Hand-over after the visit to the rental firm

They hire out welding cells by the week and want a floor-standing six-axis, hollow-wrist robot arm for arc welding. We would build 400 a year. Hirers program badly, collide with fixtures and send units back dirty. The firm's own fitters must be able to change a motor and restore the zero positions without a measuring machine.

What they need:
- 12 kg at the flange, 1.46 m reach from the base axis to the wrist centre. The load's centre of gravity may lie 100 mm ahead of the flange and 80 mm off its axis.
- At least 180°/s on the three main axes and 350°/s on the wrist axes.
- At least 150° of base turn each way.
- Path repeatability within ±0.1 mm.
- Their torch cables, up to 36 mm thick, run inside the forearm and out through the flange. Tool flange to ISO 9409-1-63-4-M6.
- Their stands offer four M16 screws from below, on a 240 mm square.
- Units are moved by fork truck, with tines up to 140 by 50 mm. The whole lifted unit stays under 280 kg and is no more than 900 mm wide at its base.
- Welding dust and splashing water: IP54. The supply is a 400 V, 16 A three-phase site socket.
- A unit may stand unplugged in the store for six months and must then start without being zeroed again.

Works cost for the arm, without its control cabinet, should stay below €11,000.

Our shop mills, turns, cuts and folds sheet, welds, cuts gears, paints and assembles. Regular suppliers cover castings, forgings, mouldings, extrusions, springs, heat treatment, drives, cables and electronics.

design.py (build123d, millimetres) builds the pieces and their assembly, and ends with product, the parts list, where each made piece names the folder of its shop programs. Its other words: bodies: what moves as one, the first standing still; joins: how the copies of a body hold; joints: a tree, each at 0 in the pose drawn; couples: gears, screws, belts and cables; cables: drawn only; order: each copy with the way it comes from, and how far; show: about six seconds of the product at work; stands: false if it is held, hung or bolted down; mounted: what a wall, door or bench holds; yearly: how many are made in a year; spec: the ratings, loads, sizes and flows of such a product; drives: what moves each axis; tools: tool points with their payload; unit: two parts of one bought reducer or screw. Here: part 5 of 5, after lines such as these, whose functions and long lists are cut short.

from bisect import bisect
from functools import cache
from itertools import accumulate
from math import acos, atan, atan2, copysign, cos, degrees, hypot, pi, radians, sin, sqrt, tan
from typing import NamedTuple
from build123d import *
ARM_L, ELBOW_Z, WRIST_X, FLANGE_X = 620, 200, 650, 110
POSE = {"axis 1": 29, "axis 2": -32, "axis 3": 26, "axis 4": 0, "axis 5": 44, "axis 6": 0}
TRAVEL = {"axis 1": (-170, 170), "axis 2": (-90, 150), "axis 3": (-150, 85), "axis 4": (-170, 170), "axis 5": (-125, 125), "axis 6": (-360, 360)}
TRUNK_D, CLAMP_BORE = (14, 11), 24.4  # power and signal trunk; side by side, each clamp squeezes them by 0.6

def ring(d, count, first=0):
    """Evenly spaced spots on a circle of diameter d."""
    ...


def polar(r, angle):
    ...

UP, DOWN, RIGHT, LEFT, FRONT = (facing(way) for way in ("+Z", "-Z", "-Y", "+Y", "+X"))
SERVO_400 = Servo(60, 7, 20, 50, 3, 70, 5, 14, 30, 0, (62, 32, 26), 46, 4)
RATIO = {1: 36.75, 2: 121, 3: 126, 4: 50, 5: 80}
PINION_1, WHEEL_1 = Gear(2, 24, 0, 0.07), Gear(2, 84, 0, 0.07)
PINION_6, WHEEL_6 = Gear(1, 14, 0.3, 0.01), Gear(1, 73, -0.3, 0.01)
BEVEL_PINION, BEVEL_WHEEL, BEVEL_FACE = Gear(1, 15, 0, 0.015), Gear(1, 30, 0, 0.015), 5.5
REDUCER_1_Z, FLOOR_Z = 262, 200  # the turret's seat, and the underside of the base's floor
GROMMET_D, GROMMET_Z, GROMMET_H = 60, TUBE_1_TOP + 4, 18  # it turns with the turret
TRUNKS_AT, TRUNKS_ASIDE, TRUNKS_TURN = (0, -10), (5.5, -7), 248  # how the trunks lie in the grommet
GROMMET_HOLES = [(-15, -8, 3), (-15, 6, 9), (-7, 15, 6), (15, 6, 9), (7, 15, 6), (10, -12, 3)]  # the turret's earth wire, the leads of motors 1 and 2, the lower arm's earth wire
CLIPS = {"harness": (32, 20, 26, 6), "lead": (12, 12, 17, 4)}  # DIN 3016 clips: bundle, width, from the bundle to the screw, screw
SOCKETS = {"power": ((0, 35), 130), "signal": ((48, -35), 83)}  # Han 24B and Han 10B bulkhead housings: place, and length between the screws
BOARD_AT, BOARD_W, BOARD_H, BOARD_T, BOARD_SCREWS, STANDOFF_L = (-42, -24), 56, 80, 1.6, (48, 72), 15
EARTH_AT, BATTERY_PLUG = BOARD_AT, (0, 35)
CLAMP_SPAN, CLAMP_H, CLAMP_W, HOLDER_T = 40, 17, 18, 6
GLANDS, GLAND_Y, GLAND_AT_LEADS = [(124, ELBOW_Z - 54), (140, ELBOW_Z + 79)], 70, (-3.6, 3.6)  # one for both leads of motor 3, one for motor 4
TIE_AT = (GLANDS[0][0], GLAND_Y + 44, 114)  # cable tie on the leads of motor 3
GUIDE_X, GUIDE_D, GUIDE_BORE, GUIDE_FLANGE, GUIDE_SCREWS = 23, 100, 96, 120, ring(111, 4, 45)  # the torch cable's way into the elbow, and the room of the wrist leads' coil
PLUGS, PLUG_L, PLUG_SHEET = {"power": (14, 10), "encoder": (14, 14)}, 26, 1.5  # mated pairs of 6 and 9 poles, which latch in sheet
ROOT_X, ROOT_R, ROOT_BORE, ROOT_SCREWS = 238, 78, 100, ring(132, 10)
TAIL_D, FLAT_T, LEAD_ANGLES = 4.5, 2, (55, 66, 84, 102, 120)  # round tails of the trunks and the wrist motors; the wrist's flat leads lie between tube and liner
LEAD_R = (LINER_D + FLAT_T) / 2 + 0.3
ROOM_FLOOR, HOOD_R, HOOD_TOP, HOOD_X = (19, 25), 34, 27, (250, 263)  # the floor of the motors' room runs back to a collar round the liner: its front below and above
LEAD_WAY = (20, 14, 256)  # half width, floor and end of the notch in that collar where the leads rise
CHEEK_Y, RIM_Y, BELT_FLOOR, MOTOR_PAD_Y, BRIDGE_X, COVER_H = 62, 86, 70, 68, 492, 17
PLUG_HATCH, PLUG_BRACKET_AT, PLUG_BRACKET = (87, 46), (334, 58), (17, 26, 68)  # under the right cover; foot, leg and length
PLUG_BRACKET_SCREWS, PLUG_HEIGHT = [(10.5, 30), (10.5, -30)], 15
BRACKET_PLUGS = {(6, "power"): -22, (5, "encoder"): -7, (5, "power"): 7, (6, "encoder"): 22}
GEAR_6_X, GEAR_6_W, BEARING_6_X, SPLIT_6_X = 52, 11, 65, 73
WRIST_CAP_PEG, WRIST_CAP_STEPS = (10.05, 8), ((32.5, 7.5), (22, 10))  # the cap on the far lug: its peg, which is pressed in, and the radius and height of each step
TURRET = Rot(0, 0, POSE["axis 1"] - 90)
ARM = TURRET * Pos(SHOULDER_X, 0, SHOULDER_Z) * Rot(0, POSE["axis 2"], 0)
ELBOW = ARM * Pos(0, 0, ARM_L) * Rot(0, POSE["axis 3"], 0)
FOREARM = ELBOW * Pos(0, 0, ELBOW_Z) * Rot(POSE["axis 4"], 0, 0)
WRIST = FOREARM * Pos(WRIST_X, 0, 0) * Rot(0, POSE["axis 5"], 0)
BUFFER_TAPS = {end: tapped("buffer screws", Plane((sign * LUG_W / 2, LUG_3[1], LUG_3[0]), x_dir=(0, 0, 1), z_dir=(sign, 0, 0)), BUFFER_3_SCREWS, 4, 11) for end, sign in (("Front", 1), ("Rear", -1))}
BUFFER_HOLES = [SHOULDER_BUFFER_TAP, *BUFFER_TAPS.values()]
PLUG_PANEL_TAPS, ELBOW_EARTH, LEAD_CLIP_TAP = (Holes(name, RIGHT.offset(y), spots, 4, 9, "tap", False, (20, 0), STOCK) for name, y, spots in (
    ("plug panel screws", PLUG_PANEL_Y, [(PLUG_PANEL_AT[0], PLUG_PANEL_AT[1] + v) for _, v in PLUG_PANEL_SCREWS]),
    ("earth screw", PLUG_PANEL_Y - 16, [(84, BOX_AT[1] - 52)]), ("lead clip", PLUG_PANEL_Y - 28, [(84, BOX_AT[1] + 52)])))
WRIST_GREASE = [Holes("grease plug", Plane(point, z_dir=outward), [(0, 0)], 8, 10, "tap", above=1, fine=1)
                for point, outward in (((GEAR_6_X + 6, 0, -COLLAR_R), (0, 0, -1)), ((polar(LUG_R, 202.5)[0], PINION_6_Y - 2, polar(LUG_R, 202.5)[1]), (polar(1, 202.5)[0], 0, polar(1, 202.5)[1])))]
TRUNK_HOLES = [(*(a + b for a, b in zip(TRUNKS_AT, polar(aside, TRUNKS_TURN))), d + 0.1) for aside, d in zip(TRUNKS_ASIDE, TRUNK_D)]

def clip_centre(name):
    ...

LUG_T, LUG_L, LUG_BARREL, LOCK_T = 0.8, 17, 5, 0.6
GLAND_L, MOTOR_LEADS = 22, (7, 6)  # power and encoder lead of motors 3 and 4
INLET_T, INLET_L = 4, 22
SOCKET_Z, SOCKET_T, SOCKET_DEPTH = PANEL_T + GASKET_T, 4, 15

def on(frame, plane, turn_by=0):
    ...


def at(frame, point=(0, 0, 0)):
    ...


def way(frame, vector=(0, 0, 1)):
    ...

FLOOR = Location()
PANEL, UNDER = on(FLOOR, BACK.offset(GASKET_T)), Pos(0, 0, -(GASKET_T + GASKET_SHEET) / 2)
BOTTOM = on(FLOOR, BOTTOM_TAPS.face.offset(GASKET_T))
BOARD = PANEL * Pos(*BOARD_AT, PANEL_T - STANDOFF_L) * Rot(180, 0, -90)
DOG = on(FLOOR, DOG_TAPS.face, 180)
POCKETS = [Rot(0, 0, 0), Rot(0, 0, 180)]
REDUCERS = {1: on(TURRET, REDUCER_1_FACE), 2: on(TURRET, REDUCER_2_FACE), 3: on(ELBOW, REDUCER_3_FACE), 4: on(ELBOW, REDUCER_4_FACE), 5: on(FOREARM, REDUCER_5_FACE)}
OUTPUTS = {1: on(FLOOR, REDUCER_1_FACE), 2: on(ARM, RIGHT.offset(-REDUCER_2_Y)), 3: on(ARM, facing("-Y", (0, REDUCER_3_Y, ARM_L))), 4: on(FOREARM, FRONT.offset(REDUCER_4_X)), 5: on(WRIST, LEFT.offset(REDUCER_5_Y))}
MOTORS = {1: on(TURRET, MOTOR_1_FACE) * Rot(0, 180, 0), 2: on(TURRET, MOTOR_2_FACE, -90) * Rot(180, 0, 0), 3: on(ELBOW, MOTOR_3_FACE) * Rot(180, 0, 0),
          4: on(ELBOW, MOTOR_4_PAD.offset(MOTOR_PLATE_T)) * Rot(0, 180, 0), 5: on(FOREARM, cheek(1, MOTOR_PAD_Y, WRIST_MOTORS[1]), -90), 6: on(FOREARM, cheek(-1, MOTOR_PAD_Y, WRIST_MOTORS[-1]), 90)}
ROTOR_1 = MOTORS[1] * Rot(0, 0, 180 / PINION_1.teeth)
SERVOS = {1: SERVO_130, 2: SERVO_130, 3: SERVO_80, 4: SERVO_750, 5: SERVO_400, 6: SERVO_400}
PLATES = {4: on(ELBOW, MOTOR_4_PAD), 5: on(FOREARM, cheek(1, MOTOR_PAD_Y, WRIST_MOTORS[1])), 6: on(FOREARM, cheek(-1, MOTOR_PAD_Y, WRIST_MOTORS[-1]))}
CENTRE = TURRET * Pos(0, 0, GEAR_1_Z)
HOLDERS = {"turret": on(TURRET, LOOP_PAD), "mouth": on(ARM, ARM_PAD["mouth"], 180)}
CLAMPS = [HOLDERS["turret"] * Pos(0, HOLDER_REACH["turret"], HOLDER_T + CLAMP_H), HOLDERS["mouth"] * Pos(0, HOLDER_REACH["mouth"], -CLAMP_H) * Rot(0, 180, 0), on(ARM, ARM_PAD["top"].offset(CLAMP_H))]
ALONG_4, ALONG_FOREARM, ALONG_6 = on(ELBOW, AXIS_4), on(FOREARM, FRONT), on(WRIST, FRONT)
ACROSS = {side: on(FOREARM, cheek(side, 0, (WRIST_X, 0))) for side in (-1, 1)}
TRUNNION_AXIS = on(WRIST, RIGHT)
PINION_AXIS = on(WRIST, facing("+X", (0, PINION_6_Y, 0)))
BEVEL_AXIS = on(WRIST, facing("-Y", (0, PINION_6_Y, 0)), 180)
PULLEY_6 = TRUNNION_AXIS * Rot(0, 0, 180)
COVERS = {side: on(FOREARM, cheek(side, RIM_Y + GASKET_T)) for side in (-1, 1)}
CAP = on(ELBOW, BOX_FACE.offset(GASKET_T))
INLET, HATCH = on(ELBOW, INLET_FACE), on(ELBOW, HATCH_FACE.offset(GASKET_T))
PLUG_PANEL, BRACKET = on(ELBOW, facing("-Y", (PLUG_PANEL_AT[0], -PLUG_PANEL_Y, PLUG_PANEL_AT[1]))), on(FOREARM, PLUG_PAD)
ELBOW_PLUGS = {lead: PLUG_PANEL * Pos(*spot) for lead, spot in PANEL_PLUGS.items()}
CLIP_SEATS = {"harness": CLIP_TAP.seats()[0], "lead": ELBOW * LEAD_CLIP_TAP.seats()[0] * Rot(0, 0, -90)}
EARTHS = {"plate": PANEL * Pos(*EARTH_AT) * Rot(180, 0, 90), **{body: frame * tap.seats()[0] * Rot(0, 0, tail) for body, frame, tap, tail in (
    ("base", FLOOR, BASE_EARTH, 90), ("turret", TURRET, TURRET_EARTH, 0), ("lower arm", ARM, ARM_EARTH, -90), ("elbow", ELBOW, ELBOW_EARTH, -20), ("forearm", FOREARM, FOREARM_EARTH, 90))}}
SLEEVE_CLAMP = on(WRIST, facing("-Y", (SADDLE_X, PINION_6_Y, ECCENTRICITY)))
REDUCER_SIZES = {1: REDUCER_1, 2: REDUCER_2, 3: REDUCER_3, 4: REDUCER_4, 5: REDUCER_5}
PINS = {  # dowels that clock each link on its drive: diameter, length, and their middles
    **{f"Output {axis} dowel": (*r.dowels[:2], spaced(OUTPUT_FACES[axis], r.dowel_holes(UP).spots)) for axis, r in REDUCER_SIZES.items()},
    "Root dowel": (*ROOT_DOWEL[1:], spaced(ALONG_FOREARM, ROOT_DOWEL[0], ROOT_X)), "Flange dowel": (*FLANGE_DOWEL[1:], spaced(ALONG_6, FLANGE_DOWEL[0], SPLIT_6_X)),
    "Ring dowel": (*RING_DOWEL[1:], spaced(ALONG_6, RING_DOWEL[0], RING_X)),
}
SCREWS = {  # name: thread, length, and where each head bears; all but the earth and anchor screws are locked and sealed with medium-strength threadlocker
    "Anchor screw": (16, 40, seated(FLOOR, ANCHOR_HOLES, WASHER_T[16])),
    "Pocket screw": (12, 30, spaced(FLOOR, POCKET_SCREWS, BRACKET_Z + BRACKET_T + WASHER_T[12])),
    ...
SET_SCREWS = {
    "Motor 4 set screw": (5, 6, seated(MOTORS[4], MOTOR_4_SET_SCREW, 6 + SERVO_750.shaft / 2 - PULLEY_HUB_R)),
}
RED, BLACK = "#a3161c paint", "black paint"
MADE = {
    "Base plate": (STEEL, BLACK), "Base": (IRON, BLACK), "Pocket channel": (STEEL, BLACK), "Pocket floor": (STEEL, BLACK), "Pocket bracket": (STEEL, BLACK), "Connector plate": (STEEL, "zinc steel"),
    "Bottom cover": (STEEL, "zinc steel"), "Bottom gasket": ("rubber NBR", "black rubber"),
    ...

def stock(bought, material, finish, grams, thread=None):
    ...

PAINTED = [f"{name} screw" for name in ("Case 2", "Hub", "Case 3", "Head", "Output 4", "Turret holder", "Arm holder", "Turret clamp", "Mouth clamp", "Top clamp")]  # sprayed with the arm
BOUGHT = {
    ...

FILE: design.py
    "Encoder plug": stock("keyed panel-mount connector pair Mini-Universal MATE-N-LOK, 9 poles, 600 V 9.5 A", "PA6", "white plastic", 7),
    "Harness gland": stock("split flange cable gland with strain relief, for a 14 and an 11 mm cable", "PA6-GF30", "black plastic", 35),
    "Cable tie": stock("cable tie 100x2.5", "PA6", "black plastic", 0.2),
    "Cable gland": stock("split cable gland M25x1.5 with strain relief, for a 7 and a 6 mm cable", "PA6-GF30", "black plastic", 22, (25, 1.5, 10)), "Standoff": {"bought": f"STANDOFF M3x{STANDOFF_L}"},
    "Base dowel": {"bought": "ISO2338 12x36"}, "Earth stud": {"bought": "STUD M4x10"}, "Earth nut": {"bought": "ISO4032 M4"},
    "Anchor washer": {"bought": "ISO7089 M16", "finish": "blackened steel"}, "Pocket washer": {"bought": "ISO7089 M12", "finish": "blackened steel"},
    "Plate washer": {"bought": "ISO7089 M5"}, "Head washer": stock("heavy washer DIN 7349 8.4x21x4, hardened", "steel", RED, 9),
    "Hub washer": stock("heavy washer DIN 7349 10.5x25x4, hardened", "steel", RED, 12.5),
    **{name: {"bought": f"ISO2338 {d}x{length}"} for name, (d, length, _) in PINS.items()},
    "Pinion washer": stock("shaft end washer 6.6x28x3", "steel", "blackened steel", 14), "Pulley washer": stock("shaft end washer 3.2x14x1", "steel", "zinc steel", 1),
    **{name: {"bought": f"ISO4762 M{m}x{length}", "finish": RED if name in PAINTED else "blackened steel"} for name, (m, length, _) in SCREWS.items()},
    **{name: {"bought": f"ISO4026 M{m}x{length}"} for name, (m, length, _) in SET_SCREWS.items()},
}


def copies(*names):
    """Copies by name: all of a set of screws or dowels, the copy that is named, or else the first."""
    sets = {**SCREWS, **SET_SCREWS, **PINS}
    return [copy for name in names for copy in ([f"{name}-{k + 1}" for k in range(len(sets[name][2]))] if name in sets else [name if name.rpartition("-")[2].isdigit() else f"{name}-1"])]


def some(name, first, last):
    return [f"{name}-{k}" for k in range(first, last + 1)]


def earth_point(name):
    k = list(EARTHS).index(name) + 1
    return [f"Earth lock washer-{k}", f"Earth lug-{k}", f"Earth screw-{k - 1}" if k > 1 else "Earth nut-1"]


MOTOR_NAMES = {1: ("Large motor", 1), 2: ("Large motor", 2), 3: ("Motor 3", 1), 4: ("Motor 4", 1), 5: ("Wrist motor", 1), 6: ("Wrist motor", 2)}
FIXED = {axis: [f"{name} {part}-{k}" for part in ("stator", "brake", "encoder")] for axis, (name, k) in MOTOR_NAMES.items()}
ROTORS = {axis: f"{name} rotor-{k}" for axis, (name, k) in MOTOR_NAMES.items()}
ELBOW_PAIRS, WRIST_PAIRS = ([*some("Power plug", *span), *some("Encoder plug", *span)] for span in ((1, 4), (5, 6)))
BODIES = {
    "base": copies("Base plate", "Base"),
    "turret": copies("Turret", "Reducer 1 case", "Reducer 1 O-ring", "Case 1 screw", "Centre bearing outer ring", "Tube lip seal", *FIXED[1], *FIXED[2], "Motor 1 screw", "Motor 2 screw",
                     *some("Large motor O-ring", 1, 2), *earth_point("turret"), "Harness grommet", *some("Deck plug", 1, 2),
                     *some("Turret grease plug", 1, 4), "Turret holder", "Turret holder screw", *some("Clamp half", 1, 2), "Turret clamp screw", "Reducer 2 case", "Reducer 2 O-ring", "Case 2 screw"),
    "lower arm": copies("Lower arm", "Reducer 2 carrier", "Hub screw", *some("Hub washer", 1, 12), "Shoulder buffer", *some("Stop buffer", 1, 2), "Front buffer screw", "Rear buffer screw",
                        "Arm holder", "Arm holder screw", *some("Clamp half", 3, 6),
                        "Mouth clamp screw", "Top clamp screw", "Reducer 3 carrier", "Head screw", *some("Head washer", 1, 10),
                        "Output 2 dowel", "Output 3 dowel", "Carrier 2 O-ring", "Carrier 3 O-ring", *earth_point("lower arm")),
    "elbow": copies("Elbow housing", "Reducer 3 case", "Reducer 3 O-ring", "Case 3 screw", *FIXED[3], "Motor 3 screw", *some("Elbow grease plug", 1, 2), *some("Cable gland", 1, 2), "Cable tie",
                    "Harness gland", "Harness gland screw", "Rear guide", "Guide screw", "Motor 3 O-ring", *earth_point("elbow"), "Plug panel", "Plug panel screw", *ELBOW_PAIRS,
                    "Lead clip", "Lead clip screw", "Shaft guard", "Hatch gasket", "Belt hatch", "Hatch screw",
                    "Feeder pad screw", "Cap gasket", "Elbow cap", "Cap screw", "Reducer 4 case", "Case 4 screw", *FIXED[4], "Motor 4 plate", *some("Plate washer", 1, 4), "Motor 4 screw", "Plate 4 screw", "Belt 4"),

    "forearm": copies("Forearm fork", "Forearm flange", "Reducer 4 output", "Cable tube 4", *earth_point("forearm"), "Output 4 screw", *some("Access plug", 1, 4), "Root screw", *FIXED[5], *FIXED[6], *some("Motor plate", 1, 2), *some("Plate washer", 5, 12),
                      "Motor 5 screw", "Motor 6 screw", "Plate 5 screw", "Plate 6 screw", "Belt 5", "Belt 6", "Reducer 5 case", "Case 5 screw", "Support bearing outer ring",
                      "Output 4 dowel", "Root dowel", "Torch liner", "Hood gasket", "Coil disc", "Coil screw", "Plug bracket", "Plug bracket screw", *WRIST_PAIRS,
                      "Left gasket", "Left cover", "Left cover screw", "Right gasket", "Right cover", "Right cover screw"),
    "wrist": copies("Wrist body", "Reducer 5 output", "Output 5 screw", "Trunnion", "Trunnion screw", "Support bearing inner ring", *some("Bevel bearing outer ring", 1, 2), "Pinion bearing outer ring", "Needle bearing",
                    "Output 5 dowel", "Wrist cap", *some("Wrist grease plug", 1, 2), "Pinion sleeve", "Sleeve shim", "Sleeve clamp", "Sleeve clamp screw", "Rear lip seal", "Bevel lip seal",
                    "Crossed roller outer ring", "Output ring", "Wrist O-ring", "Ring dowel", "Ring screw", "Front lip seal"),
    "flange": copies("Tool flange", "Output gear", "Crossed roller inner ring", "Flange screw", "Flange dowel"),
    "input 1": copies("Centre gear", "Reducer 1 input", "Centre gear screw", "Centre bearing inner ring"),
    "rotor 1": copies(ROTORS[1], "Pinion 1", "Pinion washer", "Pinion 1 screw"),
    "rotor 2": copies(ROTORS[2], "Reducer 2 input gear", "Input gear 2 screw"),
    "rotor 3": copies(ROTORS[3], "Reducer 3 input gear", "Input gear 3 screw"),
    "input 4": copies("Reducer 4 wave generator", "Axis 4 pulley", "Belt flange", "Pulley 4 screw"),
    "rotor 4": copies(ROTORS[4], "Motor 4 pulley", "Motor 4 set screw"),
    "input 5": copies("Reducer 5 wave generator", "Axis 5 pulley", "Pulley washer-1", "Pulley 5 screw"),
    "rotor 5": copies(ROTORS[5], "Wrist motor pulley-1", "Motor 5 clamp screw"),
    "pinion 6": copies("Wrist pinion", "Bevel wheel", "Cross pin", "Pinion bearing inner ring"),
    "input 6": copies("Bevel pinion", "Bevel key", "Bevel shim", "Distance ring", "Seal track", "Axis 6 pulley", "Pulley washer-2", "Pulley 6 screw", *some("Bevel bearing inner ring", 1, 2)),
    "rotor 6": copies(ROTORS[6], "Wrist motor pulley-2", "Motor 6 clamp screw"),
}


def hinge(name, parent, child, frame, axis=(0, 0, 1)):
    travel = {"range": [end - POSE[name] for end in TRAVEL[name]]} if name in TRAVEL else {}
    return {"name": name, "type": "hinge", "on": parent, "moves": child, "at": at(frame), "axis": way(frame, axis), **travel}


def put(frame, travel, *names, side=1):
    """These copies come in along the frame's Z."""
    return {"put": [copy for name in names for copy in ([name] if name[0] == "@" else copies(name))], "from": way(frame, (0, 0, side)), "travel": travel}


def drive(name):
    m, length, seats = SCREWS.get(name) or SET_SCREWS[name]
    return put(seats[0], length + 12, name)


def group(name, first, *steps):
    return {"group": name, "steps": [{"put": copies(*first)}, *steps]}


def crosswise(washer, name):
    """Washers and screws round the base's drum, corner by corner."""
    return [put(FLOOR, travel, f"{piece}-{k}") for k in (1, 3, 2, 4) for piece, travel in ((washer, 15), (name, SCREWS[name][1] + 12))]


def belt_drive(axis, pulley, plate, way_in):
    """A small motor with its plate and pulley, built aside and screwed into its slots."""
    return [group(f"motor {axis}", [*FIXED[axis], ROTORS[axis]], put(MOTORS[axis], 40, plate), drive(f"Motor {axis} screw"), put(MOTORS[axis], 30, pulley), drive(f"Motor {axis} {'set' if SERVOS[axis].key else 'clamp'} screw")),
            {"put": [f"@motor {axis}"], "path": [way(PLATES[axis], move) for move in way_in]}, put(PLATES[axis], 20, *some("Plate washer", 4 * axis - 15, 4 * axis - 12)), drive(f"Plate {axis} screw"),
            {"put": [f"Belt {axis}-1"], "in_place": "wound"}]


def geared_motor(axis, seal):
    return [group(f"motor {axis}", [*FIXED[axis], ROTORS[axis]], put(MOTORS[axis], 50, seal), put(MOTORS[axis], 50, f"Reducer {axis} input gear"), drive(f"Input gear {axis} screw")),
            put(MOTORS[axis], 90, f"@motor {axis}", side=-1), drive(f"Motor {axis} screw")]


def earthing(name):
    return [put(EARTHS[name], 20, copy) for copy in earth_point(name)]


def screwed(frame, travel, name, screws=None, side=1):
    return put(frame, travel, name, side=side), drive(screws or f"{name} screw")


def both(name, k=1):
    return f"{name} inner ring-{k}", f"{name} outer ring-{k}"


ORDER = [  # the harness is drawn in from the base, small plugs first, before its clamps, split glands and the covers close; they stand here without it
    {"put": ["Base plate-1"]}, put(FLOOR, 30, *some("Base dowel", 1, 2)),
    group("pedestal", ["Base"], put(FLOOR, 20, *some("Floor plug", 1, 6), side=-1), put(FLOOR, 20, "Carrier O-ring"),
          group("turret", ["Turret"], put(FLOOR, 15, *some("Deck plug", 1, 2)), put(REDUCERS[1], 90, "Tube lip seal"),
                group("reducer 1", ["Reducer 1 case", "Reducer 1 carrier", "Reducer 1 input"], put(FLOOR, 60, "Reducer 1 O-ring"), put(FLOOR, 20, "Centre gear"), drive("Centre gear screw"), put(FLOOR, 20, *both("Centre bearing")),
                      put(OUTPUTS[1], 20, "Output 1 dowel")),
                put(REDUCERS[1], 90, "@reducer 1"), drive("Case 1 screw")),
          put(FLOOR, 100, "@turret"), drive("Carrier 1 screw"),
          put(FLOOR, 20, "Tube O-ring", side=-1), put(FLOOR, 340, "Cable tube 1", side=-1), drive("Cable tube screw"), put(FLOOR, 30, "Harness grommet"),
          *screwed(CLIP_SEATS["harness"], 20, "Harness clip"), *earthing("base"),
          put(BOTTOM, 20, "Bottom gasket"), put(BOTTOM, 20, "Bottom cover"), drive("Bottom cover screw")),
    put(FLOOR, 40, "@pedestal"), *crosswise("Anchor washer", "Anchor screw"), *screwed(DOG, 20, "Stop dog"),
    group("motor 1", [*FIXED[1], ROTORS[1]], put(ROTOR_1, 50, "Large motor O-ring-1"), put(ROTOR_1, 50, "Pinion 1"), put(ROTOR_1, 10, "Pinion washer"), drive("Pinion 1 screw")),
    put(FLOOR, 80, "@motor 1"), drive("Motor 1 screw"), put(FLOOR, 20, *some("Turret grease plug", 1, 2)), put(FLOOR, 15, "Turret holder"), drive("Turret holder screw"), *earthing("turret"),
    group("connector plate", ["Connector plate"], put(PANEL, 15, *some("Standoff", 1, 4), "Earth stud"), put(PANEL, 10, "Base socket gasket", "Signal socket gasket"),
          put(PANEL, 25, "Base socket", "Signal socket"), drive("Socket screw"), *earthing("plate"), put(BOARD, 20, "Battery board"), drive("Board screw")),
    put(PANEL, 10, "Connector gasket"), put(PANEL, 40, "@connector plate"), drive("Connector plate screw"),
    group("reducer 2", ["Reducer 2 case", "Reducer 2 carrier"], put(REDUCERS[2], 50, "Reducer 2 O-ring", side=-1), put(OUTPUTS[2], 20, "Output 2 dowel")), put(REDUCERS[2], 60, "@reducer 2"), drive("Case 2 screw"),
    *geared_motor(2, "Large motor O-ring-2"), put(REDUCERS[2], 40, *some("Turret grease plug", 3, 4), side=-1),
    group("lower arm", ["Lower arm"], *(put(on(ARM, holes.face), 15, name) for holes, name in zip(BUFFER_HOLES, ("Shoulder buffer", *some("Stop buffer", 1, 2)))),
          *(drive(f"{end} buffer screw") for end in BUFFER_TAPS), put(OUTPUTS[2], 15, "Carrier 2 O-ring", "Carrier 3 O-ring", side=-1)),
    put(OUTPUTS[2], 60, "@lower arm"), put(OUTPUTS[2], 20, *some("Hub washer", 1, 12)), drive("Hub screw"), *earthing("lower arm"),
    group("elbow", ["Elbow housing"],
          group("reducer 3", ["Reducer 3 case", "Reducer 3 carrier"], put(REDUCERS[3], 40, "Reducer 3 O-ring", side=-1), put(OUTPUTS[3], 20, "Output 3 dowel")),
          put(REDUCERS[3], 70, "@reducer 3"), drive("Case 3 screw"), *geared_motor(3, "Motor 3 O-ring"), put(ALONG_4, 120, "Shaft guard"),
          group("reducer 4", ["Reducer 4 case", "Reducer 4 output", "Reducer 4 wave generator"], put(ALONG_4, 15, "Axis 4 pulley", side=-1),
                *screwed(ALONG_4, 10, "Belt flange", "Pulley 4 screw", -1), put(ALONG_4, 15, "Output 4 dowel")),
          put(ALONG_4, 135, "@reducer 4"), drive("Case 4 screw"), *belt_drive(4, "Motor 4 pulley", "Motor 4 plate", [(0, 0, 32), (120, 0, 0)]),  # the belt is laid on and tensioned through its hatch
          put(HATCH, 10, "Hatch gasket"), *screwed(HATCH, 10, "Belt hatch", "Hatch screw"),
          put(ALONG_4, 25, *some("Elbow grease plug", 1, 2)), put(REDUCERS[3], 140, "Cable gland-1", side=-1),
          {"put": ["Cable gland-2"], "path": [way(ELBOW, (0, 12, 0)), way(ELBOW, (0, 0, 70))]}, *screwed(INLET, 15, "Harness gland"),
          *screwed(PLUG_PANEL, 60, "Plug panel"), put(PLUG_PANEL, 30, *ELBOW_PAIRS), *earthing("elbow"), drive("Feeder pad screw")),
    put(REDUCERS[3], 60, "@elbow", side=-1), put(OUTPUTS[3], 15, *some("Head washer", 1, 10)), drive("Head screw"),
    group("fork", ["Forearm flange"], put(ALONG_4, 180, "Cable tube 4"), put(ALONG_4, 10, "Hood gasket"), put(ALONG_4, 15, "Root dowel"), put(ALONG_4, 15, "Forearm fork"), drive("Root screw")),
    put(ALONG_4, 210, "@fork"), put(ALONG_4, 300, "Output 4 screw"), put(ALONG_4, 15, *some("Access plug", 1, 4)),
    put(ALONG_4, 250, "Torch liner", side=-1), *screwed(ALONG_4, 65, "Coil disc", "Coil screw", -1), *screwed(ALONG_4, 60, "Rear guide", "Guide screw", -1), *screwed(CLIP_SEATS["lead"], 80, "Lead clip"),
    group("wrist", ["Wrist body"], put(ALONG_6, 15, "Ring dowel"),
          group("sleeve", ["Pinion sleeve"], put(ALONG_6, 20, "Needle bearing"), put(ALONG_6, 15, "Sleeve shim", side=-1), put(ALONG_6, 15, *both("Pinion bearing"), side=-1)), put(ALONG_6, 60, "@sleeve"),
          {"put": ["Bevel wheel-1"], "path": [way(ALONG_6, (0, 0, -4)), way(TRUNNION_AXIS, (0, 0, 40))]}, put(ALONG_6, 75, "Wrist pinion"), put(TRUNNION_AXIS, 30, "Cross pin"),
          put(ALONG_6, 35, "Rear lip seal"), put(ALONG_6, 40, "Output gear"), put(ALONG_6, 20, *both("Crossed roller")),
          group("output ring", ["Output ring"], put(ALONG_6, 15, "Front lip seal"), put(ALONG_6, 10, "Wrist O-ring", side=-1)), put(ALONG_6, 20, "@output ring"), drive("Ring screw"),
          put(ALONG_6, 40, "Flange dowel"), put(ALONG_6, 40, "Tool flange"), drive("Flange screw"), *screwed(SLEEVE_CLAMP, 20, "Sleeve clamp"),  # the clamp goes on once the eccentric is turned to its mesh, and its pocket is filled with sealant
          *(put(on(WRIST, holes.face), 15, f"Wrist grease plug-{k}") for k, holes in enumerate(WRIST_GREASE, 1))),
    put(ALONG_FOREARM, 140, "@wrist"), group("reducer 5", ["Reducer 5 case", "Reducer 5 output", "Reducer 5 wave generator"], put(ACROSS[-1], 15, "Output 5 dowel")),
    put(ACROSS[1], 45, "@reducer 5"), drive("Case 5 screw"), drive("Output 5 screw"), {"put": ["Wrist cap-1"], "path": [way(WRIST, (0, -WRIST_CAP_PEG[1] - 7, 0)), way(WRIST, (0, 0, 100))]},
    group("trunnion", ["Trunnion"], put(TRUNNION_AXIS, 20, *both("Bevel bearing"), side=-1), put(TRUNNION_AXIS, 20, "Distance ring"), put(TRUNNION_AXIS, 20, *both("Bevel bearing", 2)),
          put(TRUNNION_AXIS, 25, *both("Support bearing"), side=-1), put(TRUNNION_AXIS, 15, "Bevel shim", side=-1), put(TRUNNION_AXIS, 50, "Bevel pinion", side=-1),
          put(TRUNNION_AXIS, 25, "Seal track"), put(TRUNNION_AXIS, 25, "Bevel lip seal"), put(on(BEVEL_AXIS, FRONT), 10, "Bevel key")),
    put(TRUNNION_AXIS, 40, "@trunnion"), drive("Trunnion screw"),
    put(ACROSS[1], 20, "Axis 5 pulley"), put(ACROSS[1], 10, "Pulley washer-1"), drive("Pulley 5 screw"), *belt_drive(5, "Wrist motor pulley-1", "Motor plate-1", [(0, 0, 140)]),
    put(PULLEY_6, 20, "Axis 6 pulley"), put(PULLEY_6, 10, "Pulley washer-2"), drive("Pulley 6 screw"), *belt_drive(6, "Wrist motor pulley-2", "Motor plate-2", [(0, 0, 140)]),
    *earthing("forearm"), *screwed(BRACKET, 30, "Plug bracket"), put(ALONG_FOREARM, 18, *WRIST_PAIRS),
    put(CLAMPS[0], 20, "Clamp half-1"), put(CLAMPS[0], 20, "Clamp half-2"), drive("Turret clamp screw"),
    group("mouth clamp", ["Arm holder"], put(CLAMPS[1], 20, "Clamp half-3"), put(CLAMPS[1], 20, "Clamp half-4"), drive("Mouth clamp screw")), put(HOLDERS["mouth"], 50, "@mouth clamp"), drive("Arm holder screw"),
    put(CLAMPS[2], 20, "Clamp half-5"), put(CLAMPS[2], 20, "Clamp half-6"), drive("Top clamp screw"),
    {"put": ["Cable tie-1"], "in_place": "tied"}, put(CAP, 20, "Cap gasket"), put(CAP, 20, "Elbow cap"), drive("Cap screw"),
    put(COVERS[1], 25, "Left gasket"), put(COVERS[1], 25, "Left cover"), drive("Left cover screw"),
    put(COVERS[-1], 25, "Right gasket"), put(COVERS[-1], 25, "Right cover"), drive("Right cover screw"),
    *(step for k, side in enumerate(POCKETS, 1) for step in (group(f"pocket {k}", [f"Pocket bracket-{k}"], put(on(side, FRONT), 20, f"Pocket floor-{k}"), put(on(side, FRONT), 20, f"Pocket channel-{k}")),
                                                              put(on(side, FRONT), 80, f"@pocket {k}"))),
    *crosswise("Pocket washer", "Pocket screw"),
]

FRAMES = {"base": FLOOR, "turret": TURRET, "lower arm": ARM, "elbow": ELBOW, "forearm": FOREARM}


def run(body, *points, frame=None):
    """Corners of a cable's way that are fast to one body."""
    return [(body, at(frame or FRAMES[body], point)) for point in points]


def rounded(corners, r, side=Vector()):
    """Points and directions along the corners, bent at radius r or as wide as they allow; side: how far off the centre line it starts."""
    legs = [b[1] - a[1] for a, b in zip(corners, corners[1:])]
    ways = [leg.normalized() for leg in legs]
    bends = [0, *(r * tan(radians(u.get_angle(v)) / 2) for u, v in zip(ways, ways[1:])), 0]
    shares = [min(1, leg.length / (a + b + 1e-9)) for leg, a, b in zip(legs, bends, bends[1:])]
    out = [[corners[0][0], corners[0][1] + side, ways[0]]]
    for k, ((body, p), u, v) in enumerate(zip(corners[1:], ways, ways[1:]), 1):
        reach, turned_side = bends[k] * min(shares[k - 1:k + 1]), side - (u + v) * (side.dot(v) / (1 + u.dot(v)))
        for point, heading in ((p - u * reach + side, u), (p + v * reach + turned_side, v)):
            if (point - out[-1][1]).length > 3:
                out.append([body, point, heading])
        side = turned_side
    end = [corners[-1][0], corners[-1][1] + side, ways[-1]]
    return out[:len(out) - ((end[1] - out[-1][1]).length < 3)] + [end]


BEND = 3.6  # radius, in diameters


def cable(d, through, corners=(), finish="black rubber"):
    """Along these points, then straight on into a bend, and along the corners."""
    body, p, heading = through[-1]
    tail = rounded([(body, p), (body, p + heading * BEND * d), *corners], BEND * d)[1:] if corners else []
    return {"d": d, "finish": finish, "through": through + tail}


def start(body, frame, point, heading=1):
    """A first point, heading along the frame's Z."""
    return [[body, at(frame, point), way(frame) * heading]]


def earth_wire(name, d, through, corners=()):
    """Protective earth, into the lug of that link."""
    lug = run(name if name in FRAMES else "base", *((x, 0, LOCK_T + LUG_BARREL / 2) for x in (-LUG_L - BEND * d, 4 - LUG_L)), frame=EARTHS[name])
    return cable(d, through, [*corners, *lug], "green rubber")


def on_socket(name, u, v=0, h=0):
    return SOCKETS[name][0][0] + u, SOCKETS[name][0][1] + v, SOCKET_Z - SOCKET_DEPTH - h


LOOP_R, _, CLIP_Z = at(CLIP_SEATS["harness"], clip_centre("harness"))
LOOP_Z, LOOP_Y = 70, 125
TWIST_LOOP = run("base", (0, 0, FLOOR_Z), (0, 0, LOOP_Z), (0, LOOP_Y, LOOP_Z), (-LOOP_R, LOOP_Y, LOOP_Z), (-LOOP_R, -LOOP_R, 95), (LOOP_R, -LOOP_R, CLIP_Z), (LOOP_R, 0, CLIP_Z))
PAST_CLIP = run("base", (LOOP_R, 0, CLIP_Z), (LOOP_R, 36, CLIP_Z), (LOOP_R - 22, 58, CLIP_Z))
BUNDLE = [("power", -50, (-10.5, -4)), ("power", -40, (-8.5, 3)), ("signal", -20, (-3.5, 10.5)), ("power", 44, (10.3, -3)), ("signal", 20, (8, 9.7)), ("power", 26, (8.2, -10.5)),
          ("power", 10, (-2, -8.5)), ("signal", 0, (2, 3.5))]  # for each hole of the grommet: the socket, the place along it, and the place in the loop


def from_base(k):
    """From its socket to the clip, round the base and up to the turret's grommet: 1.06 m hang free for the twist of axis 1, 160 degrees a metre."""
    (socket, u, place), (x, y, d) = BUNDLE[k], (GROMMET_HOLES + TRUNK_HOLES)[k]
    loop = rounded(TWIST_LOOP, LOOP_R, way(TURRET, (*place, 0)))
    down = cable(d, loop + rounded(PAST_CLIP, 60, loop[-1][1] - PAST_CLIP[0][1])[1:], run("base", on_socket(socket, u, h=60), on_socket(socket, u), frame=PANEL))["through"]
    return [[body, p, -heading] for body, p, heading in down[::-1]] + [start("turret", TURRET, (x, y, z))[0] for z in (GROMMET_Z, GROMMET_Z + GROMMET_H)]


def plugged(axis, k):
    """The last leg into the power (0) or encoder (1) socket of a motor on the turret."""
    u, v, h = SERVOS[axis].sockets[k]
    return run("turret", (u, v + 35 + 10 * axis, h), (u, v, h), frame=MOTORS[axis])


SHOULDER_LOOP = [*run("turret", (0, CLAMP_W / 2, 0), (0, 52, 0), frame=CLAMPS[0]), *run("turret", (-72, -276, 250), (10, -296, 200)),
                 *run("lower arm", (104, -292, 275), (134, -262, 400), frame=TURRET), *run("lower arm", (0, 62, 0), (0, CLAMP_W / 2, 0), frame=CLAMPS[1])]
ELBOW_LOOP = [*run("lower arm", (0, CLAMP_W / 2, 0), (0, 26, 0), frame=CLAMPS[2]), *run("lower arm", (-26, -274, 636), (-56, -252, 722)),
              *run("elbow", (-86, -122, 168)), *run("elbow", (0, 0, INLET_L + 18), (0, 0, INLET_L), frame=INLET)]
TRUNK = [*run("turret", (*TRUNKS_AT, GROMMET_Z + GROMMET_H), (*TRUNKS_AT, 416), (-34, -94, 416)), *run("turret", (0, -36, 0), (0, -CLAMP_W / 2, 0), frame=CLAMPS[0]), *SHOULDER_LOOP,
         *run("lower arm", (0, -CLAMP_W / 2, 0), (0, -26, 0), frame=CLAMPS[1]), *run("lower arm", (0, -184, 163), (0, -196, 452)), *run("lower arm", (0, -28, 0), (0, -CLAMP_W / 2, 0), frame=CLAMPS[2]),
         *ELBOW_LOOP, *run("elbow", (0, 0, -6), frame=INLET)]


def along_trunk(k):
    x, y, _ = (GROMMET_HOLES + TRUNK_HOLES)[k]
    return from_base(k) + rounded(TRUNK, 120, way(TURRET, (x - TRUNKS_AT[0], y - TRUNKS_AT[1], 0)))[1:]


def as_far_as(through, frame):
    return through[:min(range(len(through)), key=lambda k: (through[k][1] - at(frame)).length) + 1]


TRUNKS = {kind: along_trunk(len(GROMMET_HOLES) + k) for k, kind in enumerate(PLUGS)}
PLUG_ENDS = (PLUG_SHEET - PLUG_L) / 2, (PLUG_SHEET + PLUG_L) / 2


def out_of_trunk(kind, spot):
    """The trunks' jackets end in the elbow's gland."""
    body, p, heading = TRUNKS[kind][-1]
    return [[body, p + way(INLET, (*spot, 0)), heading]]


def trunk_tail(lead, spot):
    out = 42 if lead[1] == "encoder" else 34
    return cable(TAIL_D, out_of_trunk(lead[1], spot), run("elbow", (-52, 0, out), (0, 0, out), (0, 0, PLUG_ENDS[1]), frame=ELBOW_PLUGS[lead]))


def through_gland(axis, k, *outside):
    """From the plug panel past the shaft guard, out through the gland, and in as wide a bow as its corners allow to the motor's angled plug."""
    (x, z), d = GLANDS[axis - 3], MOTOR_LEADS[k]
    line = [(x + GLAND_AT_LEADS[k], y, z) for y in (-34 if axis == 3 else -6, GLAND_Y + GLAND_L - 2, outside[0])]
    inside = cable(d, start("elbow", ELBOW_PLUGS[axis, list(PLUGS)[k]], (0, 0, PLUG_ENDS[0]), -1), run("elbow", *line[:2]))["through"]
    return cable(d, inside + rounded(run("elbow", *line[1:], *outside[1:]), 8 * d)[1:])


# The wrist's four leads, each 7 x 2, and its earth wire are bonded edge to edge into one flat cable 30 x 2, so no lead rubs on another. 1.05 m of it lie in the coil,
# which winds up by 300 degrees and opens by 360, for the 170 of axis 4; it bends at 11 thicknesses or more. Each lead is drawn by its middle line, as thick as the cable
COIL_R, COIL_FROM, COIL_TURNS, COIL_BEND, COIL_STEPS = GUIDE_BORE / 2 - 2.5, 105, 5, 7, 30
WRIST_LEADS = [((5, "power"), 31, 180), ((6, "encoder"), 35.5, 240), ((5, "power"), 42.5, 320), ((5, "encoder"), 49.5, 40), ((6, "power"), 56.5, 120)]  # plug, place along the coil, place in the clip; the earth wire is the first


def coil(x, angle):
    """A lead winds inward like a clock spring, so that it takes the turn of axis 4 by bending and not by twist; then it is folded on to the liner, runs along it, and rises into the fork."""
    def point(body, x, r, a, inward=0, ahead=0):
        heading = Vector(0, *polar(cos(radians(ahead)), a - 90)) - Vector(0, *polar(inward, a)) + Vector(sin(radians(ahead)), 0, 0)
        return [body, at(FOREARM, (x, *polar(r, a))), way(FOREARM, heading.normalized())]

    lead_in = degrees(COIL_BEND / LEAD_R)
    sweep, turns = COIL_FROM + 360 * COIL_TURNS - LEAD_ANGLES[-1] - lead_in, []
    for k in range(COIL_STEPS):
        r = COIL_R + (LEAD_R - COIL_R) * k / COIL_STEPS
        turns.append(point("elbow" if k < COIL_STEPS / 3 else "forearm", x, r, COIL_FROM - sweep * k / COIL_STEPS, (COIL_R - LEAD_R) / radians(sweep) / r))
    fold = [point("forearm", x + COIL_BEND * (1 - cos(radians(t))), LEAD_R, angle + lead_in * (1 - sin(radians(t))), 0, t) for t in (0, 45, 90)]
    risen = [["forearm", at(FOREARM, (ahead, polar(LEAD_R, angle)[0], HOOD_TOP + 4)), way(FOREARM, (1, 0, 0))] for ahead in (LEAD_WAY[2] + 2, 286)]
    return [*turns, *[point("forearm", x, LEAD_R, LEAD_ANGLES[-1] + lead_in)] * (angle < LEAD_ANGLES[-1]), *fold, point("forearm", ROOT_X, LEAD_R, angle, 0, 90), *risen]


def to_wrist(k):
    """From the plug panel through the clip and the coil, and between tube and liner into the fork."""
    (lead, x, place), (_, _, h), reach = WRIST_LEADS[k], clip_centre("lead"), CLIPS["lead"][2]
    u, v = polar(3.6, place)
    turns, d = coil(x, LEAD_ANGLES[k]), FLAT_T
    entry = turns[0][1] - turns[0][2] * 24, turns[0][1]
    corners = [*run("elbow", (reach + u, 20, h + v), (reach + u, x - LEAD_CLIP_TAP.spots[0][0], h + v), frame=CLIP_SEATS["lead"]), *(("elbow", p) for p in entry)]
    return cable(d, start("elbow", ELBOW_PLUGS[lead], (-4 * (not k), 0, PLUG_ENDS[0]), -1), corners)["through"][:-1] + turns


def at_bracket(lead, x, end):
    """Out of the fork's hatch at x, and into that end of the lead's plug."""
    z, y = PLUG_BRACKET_AT[1] + 0.85 * BRACKET_PLUGS[lead], -MOTOR_PAD_Y - PLUG_HEIGHT
    return run("forearm", (x, -44 if end else -8, z), (x, y, z), (PLUG_BRACKET_AT[0] + PLUG_ENDS[end], y, z))


def motor_tail(axis, kind):
    """It is plugged to the motor on the bench, and reaches the hatch between the two motors."""
    u, v, h = SERVO_400.sockets[kind == "encoder"]
    return cable(TAIL_D, start("forearm", MOTORS[axis], (u, v - 2.5, h + copysign(6, axis - 5.5)), copysign(1, axis - 5.5)), at_bracket((axis, kind), 379.5, 1))


# Supply, all from the cabinet, through the two keyed sockets on the base:
#   motor rails: 400 V three-phase from six fused drive channels, which trip on overload and on each motor's thermistor; each lead has its earth core
#     motors 1 and 2: 6.5 A (20 A peak) on 1.5 mm2 and the power socket's six 40 A poles
#     motors 3 and 4: 3 and 2.5 A (9 and 7.5 A peak) on 0.75 mm2; motors 5 and 6: 1.4 A (4.2 A peak) on 0.34 mm2; all four on its twelve 16 A poles
#   brake rail: 24 V, 4 A, from the safety board's six brake outputs, on its twelve 10 A poles, a pair in each power lead; the brakes close when it drops
#   protective earth: from the power socket to a screw of its own on connector plate, base, turret and lower arm, and by the power trunk to the elbow and the forearm
#   encoder rail: 5 V, 1.2 A, from the drives, with serial data and the motor's thermistor in each encoder lead: 36 of the signal socket's 42 poles, and one for each screen;
#     3.6 V from the battery board is spliced in behind that socket, and keeps the turn counts
#   stop buttons on cabinet and pendant, gate and enabling switch: two channels to the safety board, which takes the drives' torque off and drops the brake rail
# Motors 1 and 2 have leads of their own; motors 3 to 6 share a power and a screened signal trunk as far as the plug panel in the elbow, where each has a power and an encoder plug.
# From there one flat cable carries the leads of motors 5 and 6 through axis 4; it is slit into its leads at both ends.
CABLES = [
    *(cable(d, through) for d, through in zip(TRUNK_D, TRUNKS.values())),
    *(cable(d, rounded(loop, 120), finish="#5f5c58 plastic") for d, loop in ((36, SHOULDER_LOOP), (30, ELBOW_LOOP))),
    cable(9, from_base(1), [*run("turret", (-24, 126, 395)), *plugged(1, 0)]),
    cable(6, from_base(2), [*run("turret", (-12, 126, 384)), *plugged(1, 1)]),
    cable(9, from_base(3), plugged(2, 0)),
    cable(6, from_base(4), plugged(2, 1)),
    *(trunk_tail((axis, kind), spot) for kind in PLUGS for axis, spot in zip((3, 5, 6, 4), ring(6.4, 4, 90))),
    through_gland(3, 0, TIE_AT[1], (TIE_AT[0] + GLAND_AT_LEADS[0], TIE_AT[1], 64), (-11, 92.5, 50)),
    through_gland(3, 1, TIE_AT[1], (TIE_AT[0] + GLAND_AT_LEADS[1], TIE_AT[1], 56), (21, 83, 50)),
    through_gland(4, 0, 146, (181, 146, 280)),
    through_gland(4, 1, 120, (181, 120, 280)),
    *(cable(FLAT_T, to_wrist(k), at_bracket(WRIST_LEADS[k][0], 303, 0)) for k in range(1, 5)),
    *(motor_tail(*lead) for lead in BRACKET_PLUGS),
    cable(3, start("base", BOARD, (*BATTERY_PLUG, BOARD_T + 6)), run("base", on_socket("signal", -27, 11, 22), on_socket("signal", -27, 11), frame=PANEL)),
    earth_wire("plate", 3, [["base", at(PANEL, on_socket("power", EARTH_AT[0], -16, -6)), way(PANEL, (0, -1, 0))]]),
    earth_wire("base", 3, start("base", PANEL, on_socket("power", -48, -12), -1)),
    earth_wire("turret", 3, from_base(0), run("turret", (-8, -104, 358))),
    earth_wire("lower arm", 3, as_far_as(along_trunk(5), CLAMPS[1]), run("lower arm", (-13, -194, 114), (27, -165, 74))),
    earth_wire("elbow", 3, out_of_trunk("power", (0, 0))),
    earth_wire("forearm", FLAT_T, to_wrist(0), run("forearm", (314, 16, 59))),
]

product = {
    "name": "Six-axis hollow-wrist welding robot, 12 kg, 1.46 m",
    "yearly": 400,
    "pieces": {**{name: {"folder": name.lower().replace(" ", "_"), "material": material, "finish": finish} for name, (material, finish) in MADE.items()}, **BOUGHT},
    "bodies": BODIES,
    "joins": [
        *([f"Pocket {a}-{k}", f"Pocket {b}-{k}", "weld"] for k in (1, 2) for a, b in (("channel", "bracket"), ("channel", "floor"), ("floor", "bracket"))),  # MAG seams, full length
        *([f"Wrist motor pulley-{k}", f"Wrist motor rotor-{k}", "clamp"] for k in (1, 2)),
        *([copy, "Connector plate-1", "press"] for copy in (*some("Standoff", 1, 4), "Earth stud-1")),
        *([copy, "Base-1", "press"] for copy in some("Floor plug", 1, 6)),
        *([copy, "Turret-1", "press"] for copy in some("Deck plug", 1, 2)),
        *([copy, "Forearm fork-1", "press"] for copy in some("Access plug", 1, 4)),
        *([*copies(*pair), "press"] for pair in (
            ("Base dowel-1", "Base plate"), ("Base dowel-2", "Base plate"), ("Harness grommet", "Turret"),
            ("Tube lip seal", "Turret"), ("Centre bearing inner ring", "Centre gear"), ("Centre bearing outer ring", "Turret"),
            ("Cable tube 4", "Forearm flange"), ("Support bearing inner ring", "Trunnion"), ("Support bearing outer ring", "Forearm fork"), ("Rear lip seal", "Wrist body"), ("Front lip seal", "Output ring"),
            ("Bevel lip seal", "Trunnion"), ("Wrist cap", "Wrist body"),
            *((f"Bevel bearing {part} ring-{k}", seat) for k in (1, 2) for part, seat in (("inner", "Bevel pinion"), ("outer", "Trunnion"))),
            ("Pinion bearing inner ring", "Wrist pinion"), ("Pinion bearing outer ring", "Pinion sleeve"), ("Needle bearing", "Pinion sleeve"), ("Cross pin", "Wrist pinion"), ("Cross pin", "Bevel wheel"))),
        *([copy, f"{seat}-1", "press"] for name, seat in zip(PINS, (*(f"Reducer {axis} {'carrier' if axis < 4 else 'output'}" for axis in REDUCER_SIZES), "Forearm flange", "Output gear", "Wrist body")) for copy in copies(name)),
        *([copy, sheet, "snap"] for pairs, sheet in ((ELBOW_PAIRS, "Plug panel-1"), (WRIST_PAIRS, "Plug bracket-1")) for copy in pairs),
    ],
    "joints": [
        hinge("axis 1", "base", "turret", FLOOR * Pos(0, 0, REDUCER_1_Z)), hinge("axis 2", "turret", "lower arm", ARM, (0, 1, 0)), hinge("axis 3", "lower arm", "elbow", ELBOW, (0, 1, 0)),
        hinge("axis 4", "elbow", "forearm", REDUCERS[4]), hinge("axis 5", "forearm", "wrist", WRIST, (0, 1, 0)), hinge("axis 6", "wrist", "flange", ALONG_6 * Pos(0, 0, SPLIT_6_X)),
        hinge("input 1", "turret", "input 1", CENTRE), hinge("rotor 1", "turret", "rotor 1", MOTORS[1], (0, 0, -1)), hinge("rotor 2", "turret", "rotor 2", MOTORS[2], (0, 0, -1)),
        hinge("rotor 3", "elbow", "rotor 3", MOTORS[3]), hinge("input 4", "elbow", "input 4", REDUCERS[4]), hinge("rotor 4", "elbow", "rotor 4", MOTORS[4], (0, 0, -1)),
        hinge("input 5", "forearm", "input 5", REDUCERS[5]), hinge("rotor 5", "forearm", "rotor 5", MOTORS[5]), hinge("pinion 6", "wrist", "pinion 6", PINION_AXIS * Pos(0, 0, 35)),
        hinge("input 6", "wrist", "input 6", TRUNNION_AXIS * Pos(0, 0, 72)), hinge("rotor 6", "forearm", "rotor 6", MOTORS[6]),
    ],

    "couples": [
        {"follows": "input 1", "drive": "axis 1", "ratio": -RATIO[1], "between": copies("Reducer 1 input", "Reducer 1 carrier"), "unit": True},
        {"follows": "rotor 1", "drive": "input 1", "ratio": -WHEEL_1.teeth / PINION_1.teeth, "between": copies("Pinion 1", "Centre gear")},
        {"follows": "rotor 2", "drive": "axis 2", "ratio": RATIO[2], "between": copies("Reducer 2 input gear", "Reducer 2 carrier"), "unit": True},
        {"follows": "rotor 3", "drive": "axis 3", "ratio": RATIO[3], "between": copies("Reducer 3 input gear", "Reducer 3 carrier"), "unit": True},
        {"follows": "input 4", "drive": "axis 4", "ratio": -RATIO[4], "between": copies("Reducer 4 wave generator", "Reducer 4 output"), "unit": True},
        {"follows": "rotor 4", "drive": "input 4", "between": copies("Motor 4 pulley", "Axis 4 pulley"), "belt": "Belt 4-1"},
        {"follows": "input 5", "drive": "axis 5", "ratio": -RATIO[5], "between": copies("Reducer 5 wave generator", "Reducer 5 output"), "unit": True},
        {"follows": "rotor 5", "drive": "input 5", "between": copies("Wrist motor pulley-1", "Axis 5 pulley"), "belt": "Belt 5-1"},
        {"follows": "pinion 6", "drive": "axis 6", "ratio": -WHEEL_6.teeth / PINION_6.teeth, "between": copies("Wrist pinion", "Output gear")},
        {"follows": "input 6", "drive": "pinion 6", "ratio": -BEVEL_WHEEL.teeth / BEVEL_PINION.teeth, "between": copies("Bevel pinion", "Bevel wheel")},
        {"follows": "rotor 6", "drive": "input 6", "between": copies("Wrist motor pulley-2", "Axis 6 pulley"), "belt": "Belt 6-1"},
    ],
    "drives": [
        {"joint": f"axis {axis}", "by": [FIXED[axis][0], ROTORS[axis]], "rated": rated, "peak": peak, "speed": speed, "brake": True, **({"with": "axis 5"} if axis == 6 else {})}
        for axis, rated, peak, speed in ((1, 800, 2400, 200), (2, 784, 1570, 200), (3, 340, 1000, 210), (4, 70, 210, 400), (5, 44, 96, 400), (6, 22, 40, 600))],
    "tools": [{"on": "Tool flange-1", "at": at(WRIST, (FLANGE_X, 0, 0)), "payload_kg": 12}],
    "cables": CABLES,
    "order": ORDER,
    "show": [
        {"move": {"axis 1": -75, "axis 2": 45, "axis 3": -48, "axis 5": 55}, "seconds": 1.6},
        {"move": {"axis 1": -62, "axis 2": 62, "axis 3": -12, "axis 4": -35, "axis 5": 8, "axis 6": -180}, "seconds": 1.0},
        {"move": {"axis 1": 12, "axis 2": 62, "axis 3": -12, "axis 4": 35, "axis 5": 8, "axis 6": 200}, "seconds": 2.2, "steady": True},
        {"move": {name: 0 for name in POSE}, "seconds": 1.5},
    ],
    "stands": False,
    "mounted": ["Base plate-1"],
    "spec": {"grams": 244000, "volts": 400, "watts": 4000, "ip": 54},
}
